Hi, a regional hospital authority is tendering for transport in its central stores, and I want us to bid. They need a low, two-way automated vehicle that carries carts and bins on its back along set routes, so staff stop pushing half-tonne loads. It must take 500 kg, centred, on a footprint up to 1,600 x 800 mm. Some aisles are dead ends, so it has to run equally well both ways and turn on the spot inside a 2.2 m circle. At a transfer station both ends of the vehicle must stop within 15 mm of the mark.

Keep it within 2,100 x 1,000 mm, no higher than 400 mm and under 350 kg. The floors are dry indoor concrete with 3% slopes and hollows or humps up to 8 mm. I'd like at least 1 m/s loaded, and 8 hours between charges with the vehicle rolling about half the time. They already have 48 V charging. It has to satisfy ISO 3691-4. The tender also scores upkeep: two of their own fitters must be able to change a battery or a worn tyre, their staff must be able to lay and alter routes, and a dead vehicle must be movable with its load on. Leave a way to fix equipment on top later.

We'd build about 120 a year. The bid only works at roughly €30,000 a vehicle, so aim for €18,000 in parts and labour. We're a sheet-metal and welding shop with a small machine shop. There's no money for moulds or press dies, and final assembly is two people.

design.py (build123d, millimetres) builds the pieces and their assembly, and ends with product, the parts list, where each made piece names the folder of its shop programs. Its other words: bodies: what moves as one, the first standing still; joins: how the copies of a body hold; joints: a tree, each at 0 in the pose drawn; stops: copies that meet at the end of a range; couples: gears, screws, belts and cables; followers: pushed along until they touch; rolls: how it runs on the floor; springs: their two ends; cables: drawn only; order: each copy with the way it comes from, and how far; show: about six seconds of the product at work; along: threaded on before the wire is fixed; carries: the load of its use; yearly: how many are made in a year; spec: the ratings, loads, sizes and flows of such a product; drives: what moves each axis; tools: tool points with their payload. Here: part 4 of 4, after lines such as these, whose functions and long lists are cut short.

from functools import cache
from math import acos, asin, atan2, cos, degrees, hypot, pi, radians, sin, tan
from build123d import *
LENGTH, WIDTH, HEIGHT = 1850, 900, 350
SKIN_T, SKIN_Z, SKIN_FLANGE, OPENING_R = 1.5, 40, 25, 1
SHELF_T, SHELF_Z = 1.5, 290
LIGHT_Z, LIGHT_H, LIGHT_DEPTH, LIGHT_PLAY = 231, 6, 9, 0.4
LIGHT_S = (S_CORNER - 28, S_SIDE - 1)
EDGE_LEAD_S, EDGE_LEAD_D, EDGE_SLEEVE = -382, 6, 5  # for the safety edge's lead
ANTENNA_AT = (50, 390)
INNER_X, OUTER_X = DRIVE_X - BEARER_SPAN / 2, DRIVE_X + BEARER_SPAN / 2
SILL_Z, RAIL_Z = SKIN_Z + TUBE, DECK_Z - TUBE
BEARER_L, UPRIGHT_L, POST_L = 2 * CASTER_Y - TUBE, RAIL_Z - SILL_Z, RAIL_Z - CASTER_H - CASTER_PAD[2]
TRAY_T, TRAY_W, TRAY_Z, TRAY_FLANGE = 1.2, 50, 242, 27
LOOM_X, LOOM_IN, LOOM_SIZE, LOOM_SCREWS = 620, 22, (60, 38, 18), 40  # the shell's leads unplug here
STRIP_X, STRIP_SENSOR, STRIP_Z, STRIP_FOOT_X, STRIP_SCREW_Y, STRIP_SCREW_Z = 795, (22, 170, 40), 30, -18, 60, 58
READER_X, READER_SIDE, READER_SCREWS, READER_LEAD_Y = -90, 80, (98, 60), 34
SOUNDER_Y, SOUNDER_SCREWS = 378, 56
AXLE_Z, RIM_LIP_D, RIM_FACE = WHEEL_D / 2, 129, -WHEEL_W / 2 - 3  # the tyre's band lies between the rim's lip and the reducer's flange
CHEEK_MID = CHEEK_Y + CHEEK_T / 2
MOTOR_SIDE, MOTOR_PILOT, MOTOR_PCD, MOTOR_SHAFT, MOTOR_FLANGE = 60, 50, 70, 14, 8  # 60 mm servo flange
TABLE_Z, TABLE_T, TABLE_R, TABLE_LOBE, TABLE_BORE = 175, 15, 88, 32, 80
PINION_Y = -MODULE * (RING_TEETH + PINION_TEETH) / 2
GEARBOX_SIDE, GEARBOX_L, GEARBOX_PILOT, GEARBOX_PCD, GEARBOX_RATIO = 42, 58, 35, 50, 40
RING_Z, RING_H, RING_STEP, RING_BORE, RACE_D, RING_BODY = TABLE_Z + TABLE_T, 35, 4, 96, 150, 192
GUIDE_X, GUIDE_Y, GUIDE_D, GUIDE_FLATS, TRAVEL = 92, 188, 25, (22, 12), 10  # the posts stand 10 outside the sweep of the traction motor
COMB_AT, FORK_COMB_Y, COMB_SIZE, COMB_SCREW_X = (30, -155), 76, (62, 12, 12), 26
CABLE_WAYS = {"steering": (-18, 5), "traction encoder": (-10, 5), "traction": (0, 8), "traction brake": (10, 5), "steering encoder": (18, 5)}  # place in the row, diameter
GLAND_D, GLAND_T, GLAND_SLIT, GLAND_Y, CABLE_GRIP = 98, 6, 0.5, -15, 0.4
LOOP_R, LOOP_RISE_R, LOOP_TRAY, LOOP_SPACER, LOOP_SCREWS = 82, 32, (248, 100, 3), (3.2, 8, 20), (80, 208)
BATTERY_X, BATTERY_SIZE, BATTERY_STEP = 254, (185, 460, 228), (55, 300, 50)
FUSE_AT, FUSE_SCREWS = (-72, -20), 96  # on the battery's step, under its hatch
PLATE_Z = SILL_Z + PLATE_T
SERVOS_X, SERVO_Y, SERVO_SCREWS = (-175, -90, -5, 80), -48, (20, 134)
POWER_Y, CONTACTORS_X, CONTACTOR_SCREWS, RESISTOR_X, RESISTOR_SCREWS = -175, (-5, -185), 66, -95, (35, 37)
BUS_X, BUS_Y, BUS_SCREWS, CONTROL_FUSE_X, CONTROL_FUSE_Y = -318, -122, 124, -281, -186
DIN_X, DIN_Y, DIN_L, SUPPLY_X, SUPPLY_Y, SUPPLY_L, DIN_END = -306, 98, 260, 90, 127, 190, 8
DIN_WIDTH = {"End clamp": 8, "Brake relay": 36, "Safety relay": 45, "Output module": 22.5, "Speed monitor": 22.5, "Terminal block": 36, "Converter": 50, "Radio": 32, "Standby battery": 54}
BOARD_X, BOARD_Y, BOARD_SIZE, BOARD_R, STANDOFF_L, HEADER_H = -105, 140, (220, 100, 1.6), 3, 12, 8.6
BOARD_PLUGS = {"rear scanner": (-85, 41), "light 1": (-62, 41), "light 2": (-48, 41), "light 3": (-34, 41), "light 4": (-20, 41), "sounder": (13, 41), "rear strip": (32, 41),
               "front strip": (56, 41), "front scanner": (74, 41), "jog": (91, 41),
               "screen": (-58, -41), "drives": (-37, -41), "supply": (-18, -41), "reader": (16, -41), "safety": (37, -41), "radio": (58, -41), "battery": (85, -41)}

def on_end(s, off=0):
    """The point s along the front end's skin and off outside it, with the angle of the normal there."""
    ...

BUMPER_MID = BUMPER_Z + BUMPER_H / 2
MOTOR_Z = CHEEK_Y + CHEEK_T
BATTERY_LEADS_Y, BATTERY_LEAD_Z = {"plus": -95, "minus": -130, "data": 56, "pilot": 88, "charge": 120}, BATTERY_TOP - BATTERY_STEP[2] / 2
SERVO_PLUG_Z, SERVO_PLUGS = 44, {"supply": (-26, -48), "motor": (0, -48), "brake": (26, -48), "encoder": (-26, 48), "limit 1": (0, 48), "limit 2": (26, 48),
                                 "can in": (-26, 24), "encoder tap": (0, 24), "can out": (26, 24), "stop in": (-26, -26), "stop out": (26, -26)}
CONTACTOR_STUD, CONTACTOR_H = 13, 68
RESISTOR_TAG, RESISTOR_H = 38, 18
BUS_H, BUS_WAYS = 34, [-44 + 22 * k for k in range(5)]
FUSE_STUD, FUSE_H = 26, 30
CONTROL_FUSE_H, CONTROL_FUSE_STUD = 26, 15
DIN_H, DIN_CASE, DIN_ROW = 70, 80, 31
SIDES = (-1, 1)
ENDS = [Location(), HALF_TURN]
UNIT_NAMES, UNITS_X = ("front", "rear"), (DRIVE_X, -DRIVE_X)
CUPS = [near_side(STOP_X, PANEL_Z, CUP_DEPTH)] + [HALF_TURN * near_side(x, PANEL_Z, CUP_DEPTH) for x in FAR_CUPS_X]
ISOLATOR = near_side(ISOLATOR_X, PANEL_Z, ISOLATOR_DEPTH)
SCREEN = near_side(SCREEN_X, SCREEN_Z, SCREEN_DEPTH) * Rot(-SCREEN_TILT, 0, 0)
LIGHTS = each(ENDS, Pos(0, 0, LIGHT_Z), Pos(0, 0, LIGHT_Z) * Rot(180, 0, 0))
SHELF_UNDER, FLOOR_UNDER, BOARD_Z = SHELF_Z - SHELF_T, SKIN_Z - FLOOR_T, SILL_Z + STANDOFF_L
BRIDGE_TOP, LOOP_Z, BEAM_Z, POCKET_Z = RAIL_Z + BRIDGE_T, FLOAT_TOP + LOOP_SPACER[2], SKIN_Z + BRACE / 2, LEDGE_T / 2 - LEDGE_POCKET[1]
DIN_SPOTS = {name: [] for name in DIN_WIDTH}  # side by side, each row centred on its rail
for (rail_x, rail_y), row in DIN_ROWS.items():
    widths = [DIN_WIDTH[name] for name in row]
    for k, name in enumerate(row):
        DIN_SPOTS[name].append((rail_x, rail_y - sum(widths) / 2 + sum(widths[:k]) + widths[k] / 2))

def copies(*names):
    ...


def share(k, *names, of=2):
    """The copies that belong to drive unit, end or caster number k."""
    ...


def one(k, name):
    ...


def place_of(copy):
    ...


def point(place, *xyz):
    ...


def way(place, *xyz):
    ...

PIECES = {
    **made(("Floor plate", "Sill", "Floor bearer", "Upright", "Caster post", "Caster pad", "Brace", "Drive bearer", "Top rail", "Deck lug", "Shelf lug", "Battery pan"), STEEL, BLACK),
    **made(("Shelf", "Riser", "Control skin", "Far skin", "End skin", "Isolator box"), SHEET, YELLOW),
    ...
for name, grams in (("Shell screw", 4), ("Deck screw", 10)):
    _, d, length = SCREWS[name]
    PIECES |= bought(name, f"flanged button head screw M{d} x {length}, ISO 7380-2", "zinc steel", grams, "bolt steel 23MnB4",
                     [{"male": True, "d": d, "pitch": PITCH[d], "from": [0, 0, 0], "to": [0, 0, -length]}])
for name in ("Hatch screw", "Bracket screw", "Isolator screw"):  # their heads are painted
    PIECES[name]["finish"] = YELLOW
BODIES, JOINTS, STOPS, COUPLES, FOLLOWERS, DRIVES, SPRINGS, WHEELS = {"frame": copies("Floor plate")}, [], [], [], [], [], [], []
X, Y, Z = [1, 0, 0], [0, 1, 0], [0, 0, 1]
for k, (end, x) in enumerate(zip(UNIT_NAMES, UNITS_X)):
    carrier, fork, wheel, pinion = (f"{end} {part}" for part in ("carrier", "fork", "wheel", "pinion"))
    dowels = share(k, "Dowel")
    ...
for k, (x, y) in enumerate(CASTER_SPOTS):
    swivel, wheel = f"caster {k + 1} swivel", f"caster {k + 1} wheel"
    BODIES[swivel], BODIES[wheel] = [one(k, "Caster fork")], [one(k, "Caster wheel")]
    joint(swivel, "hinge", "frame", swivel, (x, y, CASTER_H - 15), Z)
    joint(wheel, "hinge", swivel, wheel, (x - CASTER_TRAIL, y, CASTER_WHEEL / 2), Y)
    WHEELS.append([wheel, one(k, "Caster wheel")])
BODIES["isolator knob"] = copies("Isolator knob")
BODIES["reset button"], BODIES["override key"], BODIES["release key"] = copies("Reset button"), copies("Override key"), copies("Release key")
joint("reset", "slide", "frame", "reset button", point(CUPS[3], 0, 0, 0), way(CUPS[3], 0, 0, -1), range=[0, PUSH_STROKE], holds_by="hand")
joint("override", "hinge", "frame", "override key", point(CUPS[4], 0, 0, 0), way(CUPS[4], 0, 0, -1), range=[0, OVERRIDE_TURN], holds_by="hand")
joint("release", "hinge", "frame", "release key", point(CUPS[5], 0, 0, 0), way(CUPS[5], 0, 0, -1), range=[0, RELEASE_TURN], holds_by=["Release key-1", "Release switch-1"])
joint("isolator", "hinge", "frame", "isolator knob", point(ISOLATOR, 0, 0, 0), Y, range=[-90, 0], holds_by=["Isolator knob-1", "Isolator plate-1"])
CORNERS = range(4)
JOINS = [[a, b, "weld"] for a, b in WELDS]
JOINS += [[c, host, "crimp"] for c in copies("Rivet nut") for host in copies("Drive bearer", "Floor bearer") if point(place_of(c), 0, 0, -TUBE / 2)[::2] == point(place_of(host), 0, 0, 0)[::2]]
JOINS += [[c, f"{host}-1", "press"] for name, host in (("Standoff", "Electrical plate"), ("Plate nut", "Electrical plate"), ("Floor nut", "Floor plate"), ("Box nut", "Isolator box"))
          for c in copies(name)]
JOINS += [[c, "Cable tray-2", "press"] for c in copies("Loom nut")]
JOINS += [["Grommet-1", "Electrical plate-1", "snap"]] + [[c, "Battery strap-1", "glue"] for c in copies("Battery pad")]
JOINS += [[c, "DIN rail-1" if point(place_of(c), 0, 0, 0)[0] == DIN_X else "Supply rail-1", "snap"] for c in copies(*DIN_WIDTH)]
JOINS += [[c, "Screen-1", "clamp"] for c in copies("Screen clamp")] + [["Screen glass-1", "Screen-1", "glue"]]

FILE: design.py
for k in (0, 1):
    hosts = ["Motor cheek"] * 2 + ["Slewing inner ring"] * 2 + ["Slewing gear ring"] * 2
    JOINS += [[c, one(k, host), "press"] for c, host in zip(share(k, "Dowel"), hosts)]
    JOINS += [[c, one(k, "End skin"), "press"] for c in share(k, "Bumper nut")]
    JOINS += [[one(k, a), one(k, b), "press"] for a, b in (("Tyre band", "Rim"), ("Wheel bearing inner", "Rim"),
                                                           ("Stop pin", "Slewing inner ring"), ("Cable gland", "Slewing inner ring"))]
    JOINS += [[one(k, "Safety edge"), one(k, "Bumper rail"), "snap"], [one(k, "Safety edge"), one(k, "End skin"), "glue"]]  # its corners are bonded to the skin
    JOINS += [join for lens, strip in zip(share(k, "Light lens"), share(k, "LED strip")) for join in ([lens, one(k, "End skin"), "glue"], [strip, lens, "glue"])]

# ---------------------------------------------------------------- order of assembly
ABOVE, BELOW, NEAR, FAR, FRONT, REAR = [0, 0, 1], [0, 0, -1], [0, -1, 0], [0, 1, 0], [1, 0, 0], [-1, 0, 0]


def put(items, source=ABOVE, travel=400):
    return [{"put": [items] if isinstance(items, str) else items, "from": source, "travel": travel}]


def singly(items, source=ABOVE, travel=400):
    return [step for item in items for step in put(item, source, travel)]


def drive_in(items, travel=60):
    """Screws and nuts go in along their own axes."""
    ways = {}
    for copy in items:
        ways.setdefault(tuple(way(place_of(copy), 0, 0, 1)), []).append(copy)
    return [step for source, alike in ways.items() for step in put(alike, list(source), travel)]


def group(name, steps, source=ABOVE, travel=400):
    return [{"group": name, "steps": steps}, *put("@" + name, source, travel)]


def drive_unit(k):
    """Each pair of bushings is screwed tight on a length of shaft, which lines it up. The bridge is pressed down on the springs to start the jack nuts;
    the post screws are tightened last, once the bushings have set the posts."""
    mine, end = lambda *names: share(k, *names), UNIT_NAMES[k]
    dowels, bushes, combs, comb_screws = mine("Dowel"), mine("Bush"), mine("Cable comb"), mine("Comb screw")
    return (
        put(mine("Motor cheek")) + put(mine("Hub reducer carrier", "Hub reducer output", "Hub reducer sun"), NEAR, 80) + drive_in(mine("Reducer screw"))
        + put(dowels[:2], ABOVE, 30) + group(f"{end} turntable", put(mine("Turntable")) + put(combs[1:], BELOW, 30) + drive_in(comb_screws[2:]), ABOVE, 40) + drive_in(mine("Cheek screw"))
        + put(mine("Traction motor", "Traction brake", "Traction encoder", "Traction rotor"), FAR, 60) + drive_in(mine("Motor screw"), 150)
        + [{"group": f"{end} wheel", "steps": put(mine("Rim")) + put(mine("Tyre", "Tyre band"), FAR, 100) + put(mine("Wheel bearing inner", "Wheel bearing outer"), NEAR, 30)},
           {"put": [f"@{end} wheel"], "path": [[0, -45, 0], [0, 0, -200]]}] + drive_in(mine("Rim screw"), 150)
        + [{"put": mine("Bearing cheek"), "path": [[0, -17, 0], [0, 0, -200]]}] + drive_in(mine("Ear screw"))
        + put(mine("Steering gearbox", "Steering shaft", "Steering motor", "Steering encoder", "Steering rotor"), BELOW, 160) + drive_in(mine("Gearbox screw"))
        + group(f"{end} slewing ring", put(mine("Slewing inner ring", "Slewing gear ring")) + put(dowels[2:4], BELOW, 30) + put(dowels[4:], ABOVE, 30), ABOVE, 50)
        + drive_in(mine("Inner ring screw"))
        + put(mine("Pinion"), ABOVE, 50) + put(mine("Pinion washer"), ABOVE, 30) + drive_in(mine("Pinion screw"))
        + put(mine("Pinion guard"), ABOVE, 50) + drive_in(mine("Guard screw")) + put(mine("Cable gland"), ABOVE, 40) + put(mine("Stop pin"), ABOVE, 40)
        + group(f"{end} floating plate", put(mine("Floating plate")) + put(bushes[:4], BELOW, 80) + put(mine("Bush spacer"), BELOW, 30)
                + put(bushes[4:], BELOW, 30) + drive_in(mine("Bush screw"), 100), ABOVE, 140)
        + drive_in(mine("Gear ring screw")) + put(mine("Limit switch", "Limit plunger"), ABOVE, 50) + drive_in(mine("Limit screw"))
        + put(mine("Loop spacer"), ABOVE, 30) + put(mine("Loop tray"), ABOVE, 40) + drive_in(mine("Loop screw"))
        + drive_in(mine("Jack stud")) + drive_in(mine("Stud nut"), 100)
        + put(mine("Spring"), ABOVE, 60) + put(mine("Spring seat"), ABOVE, 60) + put(mine("Guide post"), ABOVE, 220)
        + group(f"{end} bridge", put(mine("Bridge")) + put(combs[:1], BELOW, 30) + drive_in(comb_screws[:2]), ABOVE, 60)
        + drive_in(mine("Jack nut"), 30) + put(mine("Post washer"), ABOVE, 30) + drive_in(mine("Post screw")))


LIGHT_CHORD = (Vector(on_end(LIGHT_S[1], -SKIN_T)[:2]) - Vector(on_end(LIGHT_S[0], -SKIN_T)[:2])).normalized()
INWARD = (-LIGHT_CHORD.Y, LIGHT_CHORD.X, 0)
FRAME_STEPS = (
    put(copies("Floor plate")) + put(copies("Floor nut", "Shell pin"), BELOW, 20) + put(copies("Sill")) + put(copies("Sill cap", "Floor bearer", "Bulkhead")) + put(copies("Battery pan"))
    + put(copies("Upright")) + put(copies("Tie", "Nose strut")) + put(copies("Bumper beam"))
    + put(copies("Cable tray")[:1]) + group("signal tray", put(copies("Cable tray")[1:]) + put(copies("Loom nut"), BELOW, 20)) + put(copies("Drive bearer"))
    + [step for k in CORNERS for step in group(f"caster leg {k + 1}", put(one(k, "Caster pad")) + put(one(k, "Caster post")), (NEAR, FAR)[k % 2], 250)]
    + put(copies("Brace")[::2], NEAR, 200) + put(copies("Brace")[1::2], FAR, 200) + put(copies("Top rail")) + put(copies("Deck lug")) + put(copies("Shelf lug"))
    + put(copies("Rivet nut"), ABOVE, 30))
PLATE_STEPS = (
    put(copies("Electrical plate")) + put(copies("Standoff", "Plate nut"), BELOW, 30) + put(copies("Grommet"), ABOVE, 20)
    + put(copies("Servo drive", "Contactor", "Precharge resistor", "Distribution block", "Control fuse", "DIN rail", "Supply rail"), ABOVE, 100) + drive_in(copies("Device screw"), 100)
    + singly(copies(*DIN_WIDTH)[::-1], ABOVE, 100)
    + put(copies("Controller board"), ABOVE, 100) + drive_in(copies("Board screw")))
SHELL_STEPS = (
    put(copies("Shelf")) + singly(copies("Riser"), ABOVE, 60)
    + group("control skin", put(copies("Control skin")) + put(copies("Button cup")[:1] + copies("Screen box"), FAR, 60), BELOW)
    + group("far skin", put(copies("Far skin")) + put(copies("Button cup")[1:], NEAR, 60), BELOW)
    + [step for k in (0, 1) for step in group(f"end skin {k + 1}", put(one(k, "End skin")) + drive_in(share(k, "Bumper nut"), 20), BELOW)]
    + put(copies("Screen", "Screen glass"), way(SCREEN, 0, 0, 1), 80)
    + [{"put": share(k, "Screen clamp"), "path": [[u * 4, 0, 0], [0, 150, 0], [0, 0, -300]]} for k, u in enumerate((1, -1))]
    + group("isolator", put(copies("Isolator box")) + drive_in(copies("Box nut"), 20) + put(copies("Isolator"), FAR, 40)
            + put(copies("Isolator plate", "Isolator knob"), NEAR, 50) + drive_in(copies("Isolator screw")), FAR, 100)
    + drive_in(copies("Box screw")) + put(share(0, "Stop switch", "Stop button"), NEAR, 80) + put(share(1, "Stop switch", "Stop button"), FAR, 80)
    + put(copies("Charging socket"), FAR, 80) + put(copies("Reset switch", "Reset button"), FAR, 80) + put(copies("Override switch", "Override key"), FAR, 80)
    + put(copies("Release switch", "Release key"), FAR, 80) + put(copies("Jog switch", "Jog button"), FAR, 80)
    + put(copies("Antenna"), ABOVE, 30) + drive_in(copies("Ring nut", "Antenna nut"))
    + [step for k, inward in enumerate(way(light, *INWARD) for light in LIGHTS)
       for step in group(f"light {k + 1}", put(one(k, "Light lens")) + put(one(k, "LED strip"), inward, 30), inward, 60)]
    + [step for k in (0, 1) for step in group(f"scanner {k + 1}", put(one(k, "Scanner bracket")) + put(one(k, "Scanner"), ABOVE, 60) + drive_in(share(k, "Scanner screw")), BELOW)]
    + drive_in(copies("Bracket screw"))
    + [step for k, source in enumerate((FRONT, REAR)) for step in put(one(k, "Bumper rail"), source, 60) + drive_in(share(k, "Bumper screw")) + put(one(k, "Safety edge"), source, 150)])
ORDER = (
    FRAME_STEPS
    + [step for k in CORNERS for step in put(share(k, "Caster plate", "Caster fork", "Caster wheel", of=4), BELOW, 150)] + drive_in(copies("Caster screw"), 120)
    + [step for k, source in enumerate((FRONT, REAR))
       for step in group(f"strip sensor {k + 1}", put(one(k, "Strip bracket")) + put(one(k, "Strip sensor"), source, 40) + drive_in(share(k, "Strip sensor screw")))]
    + put(copies("Tag reader", "Sounder")) + drive_in(copies("Floor screw"))
    + [step for k in (0, 1) for step in group(f"{UNIT_NAMES[k]} drive unit", drive_unit(k))] + drive_in(copies("Bridge screw"))
    + group("electrical plate", PLATE_STEPS) + drive_in(copies("Plate screw"))
    + put(copies("Loom connector"), ABOVE, 120) + drive_in(copies("Loom screw"))
    + put(copies("Battery")) + put(copies("Main fuse"), ABOVE, 100) + drive_in(copies("Fuse screw"))
    + group("battery strap", put(copies("Battery strap")) + put(copies("Battery pad"), BELOW, 20), ABOVE, 60) + drive_in(copies("Strap screw"))
    + group("shell", SHELL_STEPS) + drive_in(copies("Shell screw"))
    + group("deck", put(copies("Deck")) + put(copies("Ledge"), BELOW, 30), ABOVE, 60) + drive_in(copies("Deck screw"))
    + group("module hatch", put(copies("Module hatch")) + drive_in(copies("Small blanking screw", "Large blanking screw"), 30), ABOVE, 40)
    + group("battery hatch", put(copies("Battery hatch")) + put(copies("Handle"), ABOVE, 40) + drive_in(copies("Handle screw")), ABOVE, 40)
    + drive_in(copies("Hatch screw")))

# ---------------------------------------------------------------- wiring
# 48 V battery rail, 60 Ah, 31 A rated, 87 A for seconds, 16 mm2: battery + > main fuse 80 A > isolator > contactor 1 > contactor 2 > distribution block;
#   battery - > distribution block. The frame carries no current.
#   The precharge resistor lies across contactor 2, which closes 0.5 s after contactor 1: the drives' capacitors charge with 2.3 A at most.
#   The charging socket (20 A, 2 x 2.5 mm2) goes to the battery's charge port. One pair of its pilot contacts brings the charger's own 12 V (2 x 0.5 mm2) to the
#   battery's pilot input, which wakes the protection board and switches the port on: a flat pack charges, with the isolator off and the controls dead.
# 48 V drive rail, from the distribution block: traction drives 11 A rated, 33 A peak, fuse 20 A, 2 x 2.5 mm2; steering drives 3 A rated, 9 A peak, fuse 7.5 A, 2 x 1 mm2.
# 24 V control rail, 5 A, from the converter through the fused terminal block to controller, safety relay (and by its bus to its modules), radio
#   and standby battery; 100 W in all.
#   The converter is fed from behind the isolator, ahead of the contactors, through the control fuse (5 A, 1 mm2).
#   The controller passes it on to screen, scanners, sensors, lights, sounder and the drives' logic and brake outputs, and makes its own 5 V and 3.3 V.
# Servo drives 1 to 4: rear traction, rear steering, front steering, front traction, on one CAN line from the controller.
#   Each traction motor has a power cable (4 x 1.5 mm2) and an encoder cable to its drive. Its brake cable (24 V 0.35 A) goes to the brake relay,
#   through a contact of each of its two relays in series, and only then to the drive's brake output.
#   Each steering motor has a power cable (4 x 0.5 mm2) and an encoder cable; its two limit switches go to the same drive.
#   These five are robot cables for 180 degrees of twist a metre. Combs hold them under the turntable; they rise through the slewing ring, and lie side by side
#   in a spiral, 0.72 m long or more, between the gland and the bridge's comb. It takes the steering and the springs' travel.
# Safety relay, with two output modules and two speed monitors on its bus. No program of the controller lies in its paths, and it checks all that a drive does.
#   Inputs, 18 of 20: stop buttons 4, scanners 4, edges 2, override key 2, release key 1, second pilot pair 1, reset 1, mirror contacts of contactors and brake relay 3.
#   Outputs, 17 of 20. Base unit: contactor 1, contactor 2, the brake relay's two coils. Output module 1: two channels of safe torque off and the quick stop
#   (the stop line, from drive to drive), and four signals to the controller. Output module 2: three complementary pairs that choose the fields of both scanners.
#   Speed monitors, rear and front: the safety encoders of traction and steering, tapped at the drives. They compare the two wheels.
# Fields follow the measured speed, direction and steering angles alone: 1.3 m ahead or astern up to 1.2 m/s, 0.4 m up to 0.3 m/s, and 0.4 m all round
#   with a wheel steered over 30 degrees, where the limit is 0.3 m/s. A speed over its limit, or a pair that isn't complementary, is a stop.
# Stop circuit: a protective field, an edge, a stop button or the release key starts the drives' quick stop, at 1.2 m/s2: from full speed 1.0 s and 0.6 m.
#   After an edge, a stop button or the release key both contactors drop with them, and all stay off until the reset button is pressed and let go.
#   The charging socket's second pilot pair, bridged in the plug, keeps the contactors and the brake relay off.
#   The override key, while it is held, mutes scanners and edges, and the speed monitors allow 0.1 m/s; the other hand holds a jog button beside it, ahead or astern.
# 24 V brake release rail, 0.7 A, 0.5 mm2, for pushing a dead vehicle, laden or not: standby battery (2 h) > terminal block > third contact of each stop button in series
#   > release key > one NO contact for each brake > the brakes' side of the brake relay. The key's NC contact holds the drives off; either stop button closes the brakes again.
# Controller: strip sensors and the battery's protection board on CAN, tag reader on RS-485, screen and radio on RS-232, four corner lights and the sounder on switched outputs,
#   isolated inputs from the safety relay (4), the jog buttons (2) and the scanners' warning fields (2), on which it slows down.
# The leads of each end (safety edge 2 cores, scanner 11, stop button 6, two lights 4) leave the shell by one loom connector.
CABLES = []
RED, ORANGE, GREEN, DARK, PALE, AMBER, VIOLET = (f"{c} rubber" for c in ("#c22018", "#e87410", "#2c8a3c", "black", "#8c9094", "#e0c020", "#6a3a9a"))
LOW, HIGH, OVER = TRAY_Z + 4, TRAY_Z + 13, TRAY_Z + 22


def through(body, path):
    return [[body, [round(v, 3) for v in p], [round(v, 4) for v in w.normalized()]] for p, w in path]


def run(body, d, *corners, bend=3.8):
    """Points and directions along straight runs, whose bends have a radius of so many diameters."""
    points = [Vector(*c) for c in corners]
    ways = [(b - a).normalized() for a, b in zip(points, points[1:])]
    path = [(points[0], ways[0])]
    for here, before, after in zip(points[1:], ways, ways[1:]):
        setback = bend * d * tan(radians(before.get_angle(after)) / 2)
        path += [(here - before * setback, before), (here + after * setback, after)]
    return through(body, path + [(points[-1], ways[-1])])


def arc(x, y, r, a0, a1, z0, z1, steps):
    """Points and directions along an arc that climbs evenly, without its start."""
    turn = radians(a1 - a0)
    return [(Vector(x + r * cos(a), y + r * sin(a), z0 + (z1 - z0) * k / steps), Vector(-r * turn * sin(a), r * turn * cos(a), z1 - z0))
            for k in range(1, steps + 1) for a in [radians(a0) + turn * k / steps]]


def spiral(carrier, x, offset, d):
    """Up from the gland, out onto the loop tray, round it, over its own start and out to the comb."""
    low, high, y = LOOP_Z + LOOP_TRAY[2] + d / 2, RAIL_Z - d / 2, GLAND_Y + LOOP_RISE_R
    lead, r = (LOOP_R ** 2 - y ** 2) / (2 * LOOP_R), LOOP_R - offset
    first, last = degrees(atan2(y, lead)), degrees(acos((LOOP_R + COMB_AT[0]) / (2 * LOOP_R)))
    rise = [(Vector(x + offset, GLAND_Y, low - LOOP_RISE_R), Vector(0, 0, 1)), (Vector(x + offset, y, low), Vector(0, 1, 0))]
    lying = arc(x + lead, y, lead - offset, 180, first, low, low, 4) + arc(x, 0, r, first, -180, low, low, 5)
    hanging = arc(x, 0, r, -180, -360 - last, low, high, 5) + arc(x + LOOP_R + COMB_AT[0], -2 * LOOP_R * sin(radians(last)), LOOP_R + offset, 180 - last, 180, high, high, 1)
    return through(carrier, rise + lying) + through("frame", hanging)


def cable(d, finish, *corners, start=()):
    CABLES.append({"d": d, "finish": finish, "through": [*start, *run("frame", d, *corners)]})


def arch(d, finish, a, b, z):
    cable(d, finish, a, (a[0], a[1], z), (b[0], b[1], z), b)


def by_tray(x, lane, z, plug, fan=0):
    """Along a tray from x, then across to a plug and down into it. Cables to one row of plugs fan out."""
    return [(x, lane, z), (plug[0] + fan, lane, z), (plug[0], plug[1], z), plug]


def servo(n, plug):
    return SERVOS_X[n] + SERVO_PLUGS[plug][0], SERVO_Y + SERVO_PLUGS[plug][1], PLATE_Z + SERVO_PLUG_Z


def board(plug):
    return BOARD_X + BOARD_PLUGS[plug][0], BOARD_Y + BOARD_PLUGS[plug][1], BOARD_Z + BOARD_SIZE[2] + HEADER_H


def din(name, along, u, k=0):
    """A terminal of a module, so far along the rail from its middle, in its rear (-1) or front (1) row."""
    x, y = DIN_SPOTS[name][k]
    return x + u * DIN_ROW, y + along, PLATE_Z + DIN_H


def stud(n, u):
    return CONTACTORS_X[n] + u * CONTACTOR_STUD, POWER_Y, PLATE_Z + CONTACTOR_H


def bus(n, u):
    return BUS_X + 11 * u, BUS_Y + BUS_WAYS[n], PLATE_Z + BUS_H


def loom(k, end, n, up=0):
    """Way n across the loom connector, at its outer (1) or inner (-1) end."""
    return (1, -1)[k] * (LOOM_X + end * LOOM_SIZE[0] / 2), BEARER_L / 2 - LOOM_IN + 7 * n, TRAY_Z + LOOM_SIZE[2] / 2 + up


def skin_point(k, s, off, z):
    return point(ENDS[k], *on_end(s, off)[:2], z)


def from_cup(n, depth, z, aside=0):
    """Out of the back of a button or socket, and up."""
    knee = point(CUPS[n], aside, 0, -depth - 32)
    return [point(CUPS[n], aside, 0, -depth), knee, (*knee[:2], z)]


for k, (end, x) in enumerate(zip(UNIT_NAMES, UNITS_X)):
    traction, steering, u = (3, 0)[k], (2, 1)[k], (1, -1)[k]
    top, beside = AXLE_Z + MOTOR_SIDE / 2, PINION_Y - 8
    # name: its way from the socket to under the turntable, its lane on the tray, and its plug
    for name, lead, lane, plug, finish in (
            ("traction", [(0, MOTOR_Z + 63, top + 14)], -246, servo(traction, "motor"), ORANGE),
            ("traction encoder", [(-10, MOTOR_Z + 114, top + 6), (-10, MOTOR_Z + 91, top + 6)], -253, servo(traction, "encoder"), GREEN),
            ("steering", [(-28, beside, TABLE_Z - GEARBOX_L - 16)], -259, servo(steering, "motor"), ORANGE),
            ("steering encoder", [(28, beside, TABLE_Z - GEARBOX_L - 67)], -265, servo(steering, "encoder"), GREEN),
            ("traction brake", [(10, MOTOR_Z + 91, top + 12)], -274 - 3 * u, din("Brake relay", 10 * u, -1), DARK)):
        offset, d = CABLE_WAYS[name]
        z, cx = TABLE_Z - d / 2, x + COMB_AT[0] - offset
        jog = [(lead[0][0], -103, z), (offset, -88, z)] if name.startswith("steering") else []  # past the gearbox's flange
        dip = [(offset, CHEEK_MID + 15, z), (offset, GLAND_Y, z - 7)] if name == "traction" else [(offset, GLAND_Y, z)]  # for the thick cable's bend
        corners = [*lead, (*lead[-1][:2], z), *jog, *dip, (offset, GLAND_Y, RING_Z + GLAND_T + 1)]
        cable(d, finish, (cx, COMB_AT[1], RAIL_Z - d / 2), (cx, -GUIDE_Y, RAIL_Z - d / 2), *by_tray(cx, lane, LOW, plug, 14 * u * (name == "traction brake")),
              start=[*run(f"{end} fork", d, *((x + c[0], *c[1:]) for c in corners), bend=3.1), *spiral(f"{end} carrier", x, offset, d)])
    arch(4, DARK, din("Brake relay", 6 * u - 6, 1), servo(traction, "brake"), PLATE_Z + 110 + 12 * u)
    for n, switch in enumerate(share(k, "Limit switch")):
        out, knee = point(place_of(switch), 21, 8, 0), point(place_of(switch), 46, 8, 0)
        sx = x + (52, -52)[n]  # between the springs
        cable(3, PALE, (sx, GUIDE_Y + 40, LOW), *by_tray(sx, 243 + 4 * n, LOW, servo(steering, f"limit {n + 1}")),
              start=run(f"{end} carrier", 3, out, knee, (sx, GUIDE_Y - 60, out[2]), (sx, GUIDE_Y - 30, out[2])))
    sx, sy, sz = point(place_of(one(k, "Strip sensor")), STRIP_SENSOR[0] / 2, 70, STRIP_SENSOR[2] + 8)
    cable(5, VIOLET, (sx, sy, sz), (sx, sy, HIGH), *by_tray(sx, 244, HIGH, board(f"{end} strip")))
    # the shell's leads go to the loom connector, and on from it to the controller, the safety relay, the field outputs and the brake release rail
    gate = u * (OUTER_X + 40)
    into = lambda start, n: [(start, *loom(k, 1, n)[1:]), loom(k, 1, n)]
    lead = skin_point(k, EDGE_LEAD_S, -34, BUMPER_MID)
    cable(4, AMBER, skin_point(k, EDGE_LEAD_S, -EDGE_SLEEVE, BUMPER_MID), lead, (*lead[:2], LOW), *into(lead[0] - u * 10, -2 * u))
    scanner = place_of(one(1 - k, "Scanner"))
    cable(6, AMBER, point(scanner, -29, 0, 11), point(scanner, -49, 0, 11), *into(gate, 2 * u))
    rise = from_cup(1 - k, 38, HIGH)
    cable(5, AMBER, *rise, (gate + u * 8, *rise[-1][1:]), *into(gate + u * 8, u))
    for n, v in enumerate((1, -1)):
        s = LIGHT_S[0] - 6
        cable(3, PALE, skin_point(k, v * s, -LIGHT_DEPTH - 1.5, LIGHT_Z), skin_point(k, v * (s - 25), -LIGHT_DEPTH - 1.5, LIGHT_Z), skin_point(k, v * (s - 28), -60, LIGHT_Z + 5),
              *into(gate + u * (16 + 6 * n), -n * u))
        cable(3, PALE, *by_tray(*loom(k, -1, n + 1), board(f"light {4 - 2 * k - n}")))
    cable(4, AMBER, *by_tray(*loom(k, -1, 0), board(f"{end} scanner")))
    cable(6, AMBER, *by_tray(*loom(k, -1, -1, 5), din("Safety relay", 4 * u + 15, -1), 20 * u))
    cable(5, AMBER, *by_tray(*loom(k, -1, -2), din("Output module", 5 * u, -1, 1), 22 * u))
    cable(3, RED, *by_tray(*loom(k, -1, -1, -5), din("Terminal block", 5 * u - 5, -1), 8 * u))
    for n, d, feed, along in ((traction, 7, (4, 1)[k], 5 * u), (steering, 5, (3, 2)[k], -5 * u)):
        arch(d, DARK, bus(feed, 1), servo(n, "supply"), PLATE_Z + 76 + 9 * n)
        tap, monitor, z = servo(n, "encoder tap"), din("Speed monitor", along, 1, 1 - k), PLATE_Z + 112 + 6 * n
        cable(5, GREEN, tap, (*tap[:2], z), (tap[0] - 26, 45, z), (monitor[0] + 40, 45, z), (*monitor[:2], z), monitor)

plus, minus, data, pilot, charge = ((BATTERY_X - BATTERY_SIZE[0] / 2 + BATTERY_STEP[0] + 3, y, BATTERY_LEAD_Z) for y in BATTERY_LEADS_Y.values())
fuse_x, beside_battery = BATTERY_X + FUSE_AT[0], BATTERY_X - BATTERY_SIZE[0] / 2 - 35
switch_in, switch_out = (point(ISOLATOR, u * 14, 24, -36) for u in (1, -1))
cable(8, RED, plus, (fuse_x, *plus[1:]), (fuse_x, FUSE_AT[1] - FUSE_STUD - 7, BATTERY_LEAD_Z))
cable(8, RED, switch_in, (*switch_in[:2], HIGH), (switch_in[0], -283, HIGH), (beside_battery, -283, HIGH), *((x, FUSE_AT[1] + FUSE_STUD, BATTERY_LEAD_Z) for x in (beside_battery, fuse_x - 7)))
cable(8, RED, switch_out, (*switch_out[:2], HIGH), *by_tray(switch_out[0], -273, HIGH, stud(0, 1)))

arch(8, RED, stud(0, -1), stud(1, 1), PLATE_Z + 104)
arch(8, RED, stud(1, -1), bus(0, 1), PLATE_Z + 104)
for u in SIDES:
    arch(4, RED, stud(1, u), (RESISTOR_X + u * RESISTOR_TAG, POWER_Y, PLATE_Z + RESISTOR_H), PLATE_Z + 87 - 3 * u)
cable(8, DARK, minus, (beside_battery - 15, *minus[1:]), *by_tray(beside_battery - 15, -263, OVER, bus(0, -1)))
cable(4, VIOLET, data, (beside_battery, *data[1:]), (*board("battery")[:2], PLATE_Z + 140), board("battery"))
rise = from_cup(2, 30, OVER)
cable(8, RED, *rise, (rise[-1][0], 282, OVER), (beside_battery, 282, OVER), (beside_battery, *charge[1:]), charge)
rise = from_cup(2, 30, OVER + 9, -8)
cable(4, AMBER, *rise, (rise[-1][0], 274, OVER + 9), (beside_battery - 12, 274, OVER + 9), (beside_battery - 12, *pilot[1:]), pilot)
for n, depth, aside, up, lane, out, plug, finish in (
        (4, 38, 0, 0, 266, 42, din("Safety relay", -11, -1), AMBER),  # override key
        (2, 30, 8, 0, 271, 37, din("Safety relay", -4, -1), AMBER),  # second pilot pair
        (5, 38, -6, 0, 276, 32, din("Safety relay", 3, -1), AMBER),  # release key: its NC contact, and the lead on to the brakes
        (5, 38, 6, 5, 281, 52, din("Brake relay", 0, -1), RED)):
    rise, z = from_cup(n, depth, OVER + up, aside), OVER + up
    cable(4, finish, *rise, (rise[-1][0], lane, z), (plug[0] + out, lane, z), (plug[0] + out, plug[1], z), (*plug[:2], z), plug)
rise = from_cup(5, 38, OVER)
cable(4, RED, *rise, *by_tray(rise[-1][0], 281, OVER, din("Terminal block", 10, -1), 6))
rise, plug = from_cup(3, 38, OVER + 5), din("Safety relay", -18, -1)
cable(4, AMBER, *rise, (rise[-1][0], plug[1], OVER + 5), (*plug[:2], OVER + 5), plug)
for n, lane in ((6, 252), (7, 257)):  # jog buttons
    rise = from_cup(n, 38, OVER + 6 * (7 - n))
    cable(3, PALE, *rise, *by_tray(rise[-1][0], lane, rise[-1][2], point(Pos(board("jog")), 4 * n - 26, 0, 0)))
control_in, control_out = ((CONTROL_FUSE_X, CONTROL_FUSE_Y + v * CONTROL_FUSE_STUD, PLATE_Z + CONTROL_FUSE_H) for v in SIDES)
arch(4, RED, stud(0, 1), control_in, PLATE_Z + 120)
arch(4, RED, control_out, din("Converter", -18, -1), PLATE_Z + 156)
arch(4, DARK, bus(4, -1), din("Converter", -8, -1), PLATE_Z + 139)
arch(5, PALE, din("Converter", 20, -1), din("Terminal block", -3, 1), PLATE_Z + 94)
arch(4, PALE, din("Terminal block", 4, 1), din("Radio", 8, -1), PLATE_Z + 101)
arch(4, RED, din("Terminal block", 10, 1), din("Standby battery", -20, -1), PLATE_Z + 107)
feed, plug, z = din("Terminal block", -16, 1), din("Safety relay", 18, 1), PLATE_Z + 90
cable(4, PALE, feed, (*feed[:2], z), (DIN_X, feed[1] - 15, z), (DIN_X, plug[1] + 15, z), (*plug[:2], z), plug)
arch(5, PALE, din("Terminal block", -10, 1), board("supply"), PLATE_Z + 92)
arch(4, PALE, din("Radio", -8, -1), board("radio"), PLATE_Z + 88)
arch(4, AMBER, din("Output module", 5, 1), board("safety"), PLATE_Z + 100)
arch(4, AMBER, din("Output module", -5, 1), servo(0, "stop in"), PLATE_Z + 104)
arch(4, AMBER, din("Safety relay", -12, 1), din("Brake relay", -6, 1), PLATE_Z + 90)
for n, x in enumerate(CONTACTORS_X):
    arch(4, AMBER, din("Safety relay", 8 - 10 * n, 1), (x, POWER_Y + 19.5, PLATE_Z + 60), PLATE_Z + 150 - 5 * n)
arch(4, VIOLET, board("drives"), servo(0, "can in"), PLATE_Z + 74)
for n in range(3):
    arch(4, VIOLET, servo(n, "can out"), servo(n + 1, "can in"), PLATE_Z + 64)
    arch(4, AMBER, servo(n, "stop out"), servo(n + 1, "stop in"), PLATE_Z + 64)
arch(4, PALE, (READER_X, READER_LEAD_Y, SKIN_Z + 26), board("reader"), PLATE_Z + 56)
sx, sy, sz = point(SCREEN, 0, 27, -34)
cable(5, PALE, (sx, sy, sz), point(SCREEN, 0, 27, -75), (sx + 30, -150, sz + 4), (board("screen")[0], 30, sz + 4), (*board("screen")[:2], sz + 4), board("screen"))
cable(3, PALE, (0, SOUNDER_Y, SKIN_Z + 38), (0, SOUNDER_Y, HIGH + 2), *by_tray(0, 286, HIGH + 2, board("sounder")))
arch(3, DARK, (*ANTENNA_AT, SHELF_Z - 14), din("Radio", 0, 1), TRAY_Z - 30)

product = {
    "name": "Two-way backpack AGV, 500 kg",
    "yearly": 120,
    "pieces": PIECES,
    "bodies": BODIES,
    "joins": JOINS,
    "joints": JOINTS,
    "stops": STOPS,
    "couples": COUPLES,
    "followers": FOLLOWERS,
    "springs": SPRINGS,
    "drives": DRIVES,
    "tools": [{"on": "Deck-1", "at": [0, 0, HEIGHT], "payload_kg": 500}],
    "rolls": {"along": X, "wheels": WHEELS},
    "carries": [{"on": ["Deck-1"], "newtons": 4905}],
    "cables": CABLES,
    "order": ORDER,
    "show": [
        {"move": {"roll": 900}, "seconds": 1.6},
        {"move": {"front steering": 90, "rear steering": -90}, "seconds": 1.1},
        {"light": True, "seconds": 0.5},
        {"move": {"front steering": -45, "rear steering": 45}, "seconds": 1.5},
        {"move": {"front steering": 0, "rear steering": 0}, "seconds": 0.7},
        {"move": {"roll": 0}, "seconds": 1.6},
    ],
    "spec": {"size": [LENGTH, WIDTH, HEIGHT], "grams": 260000, "volts": 48, "run_hours": 8},
}
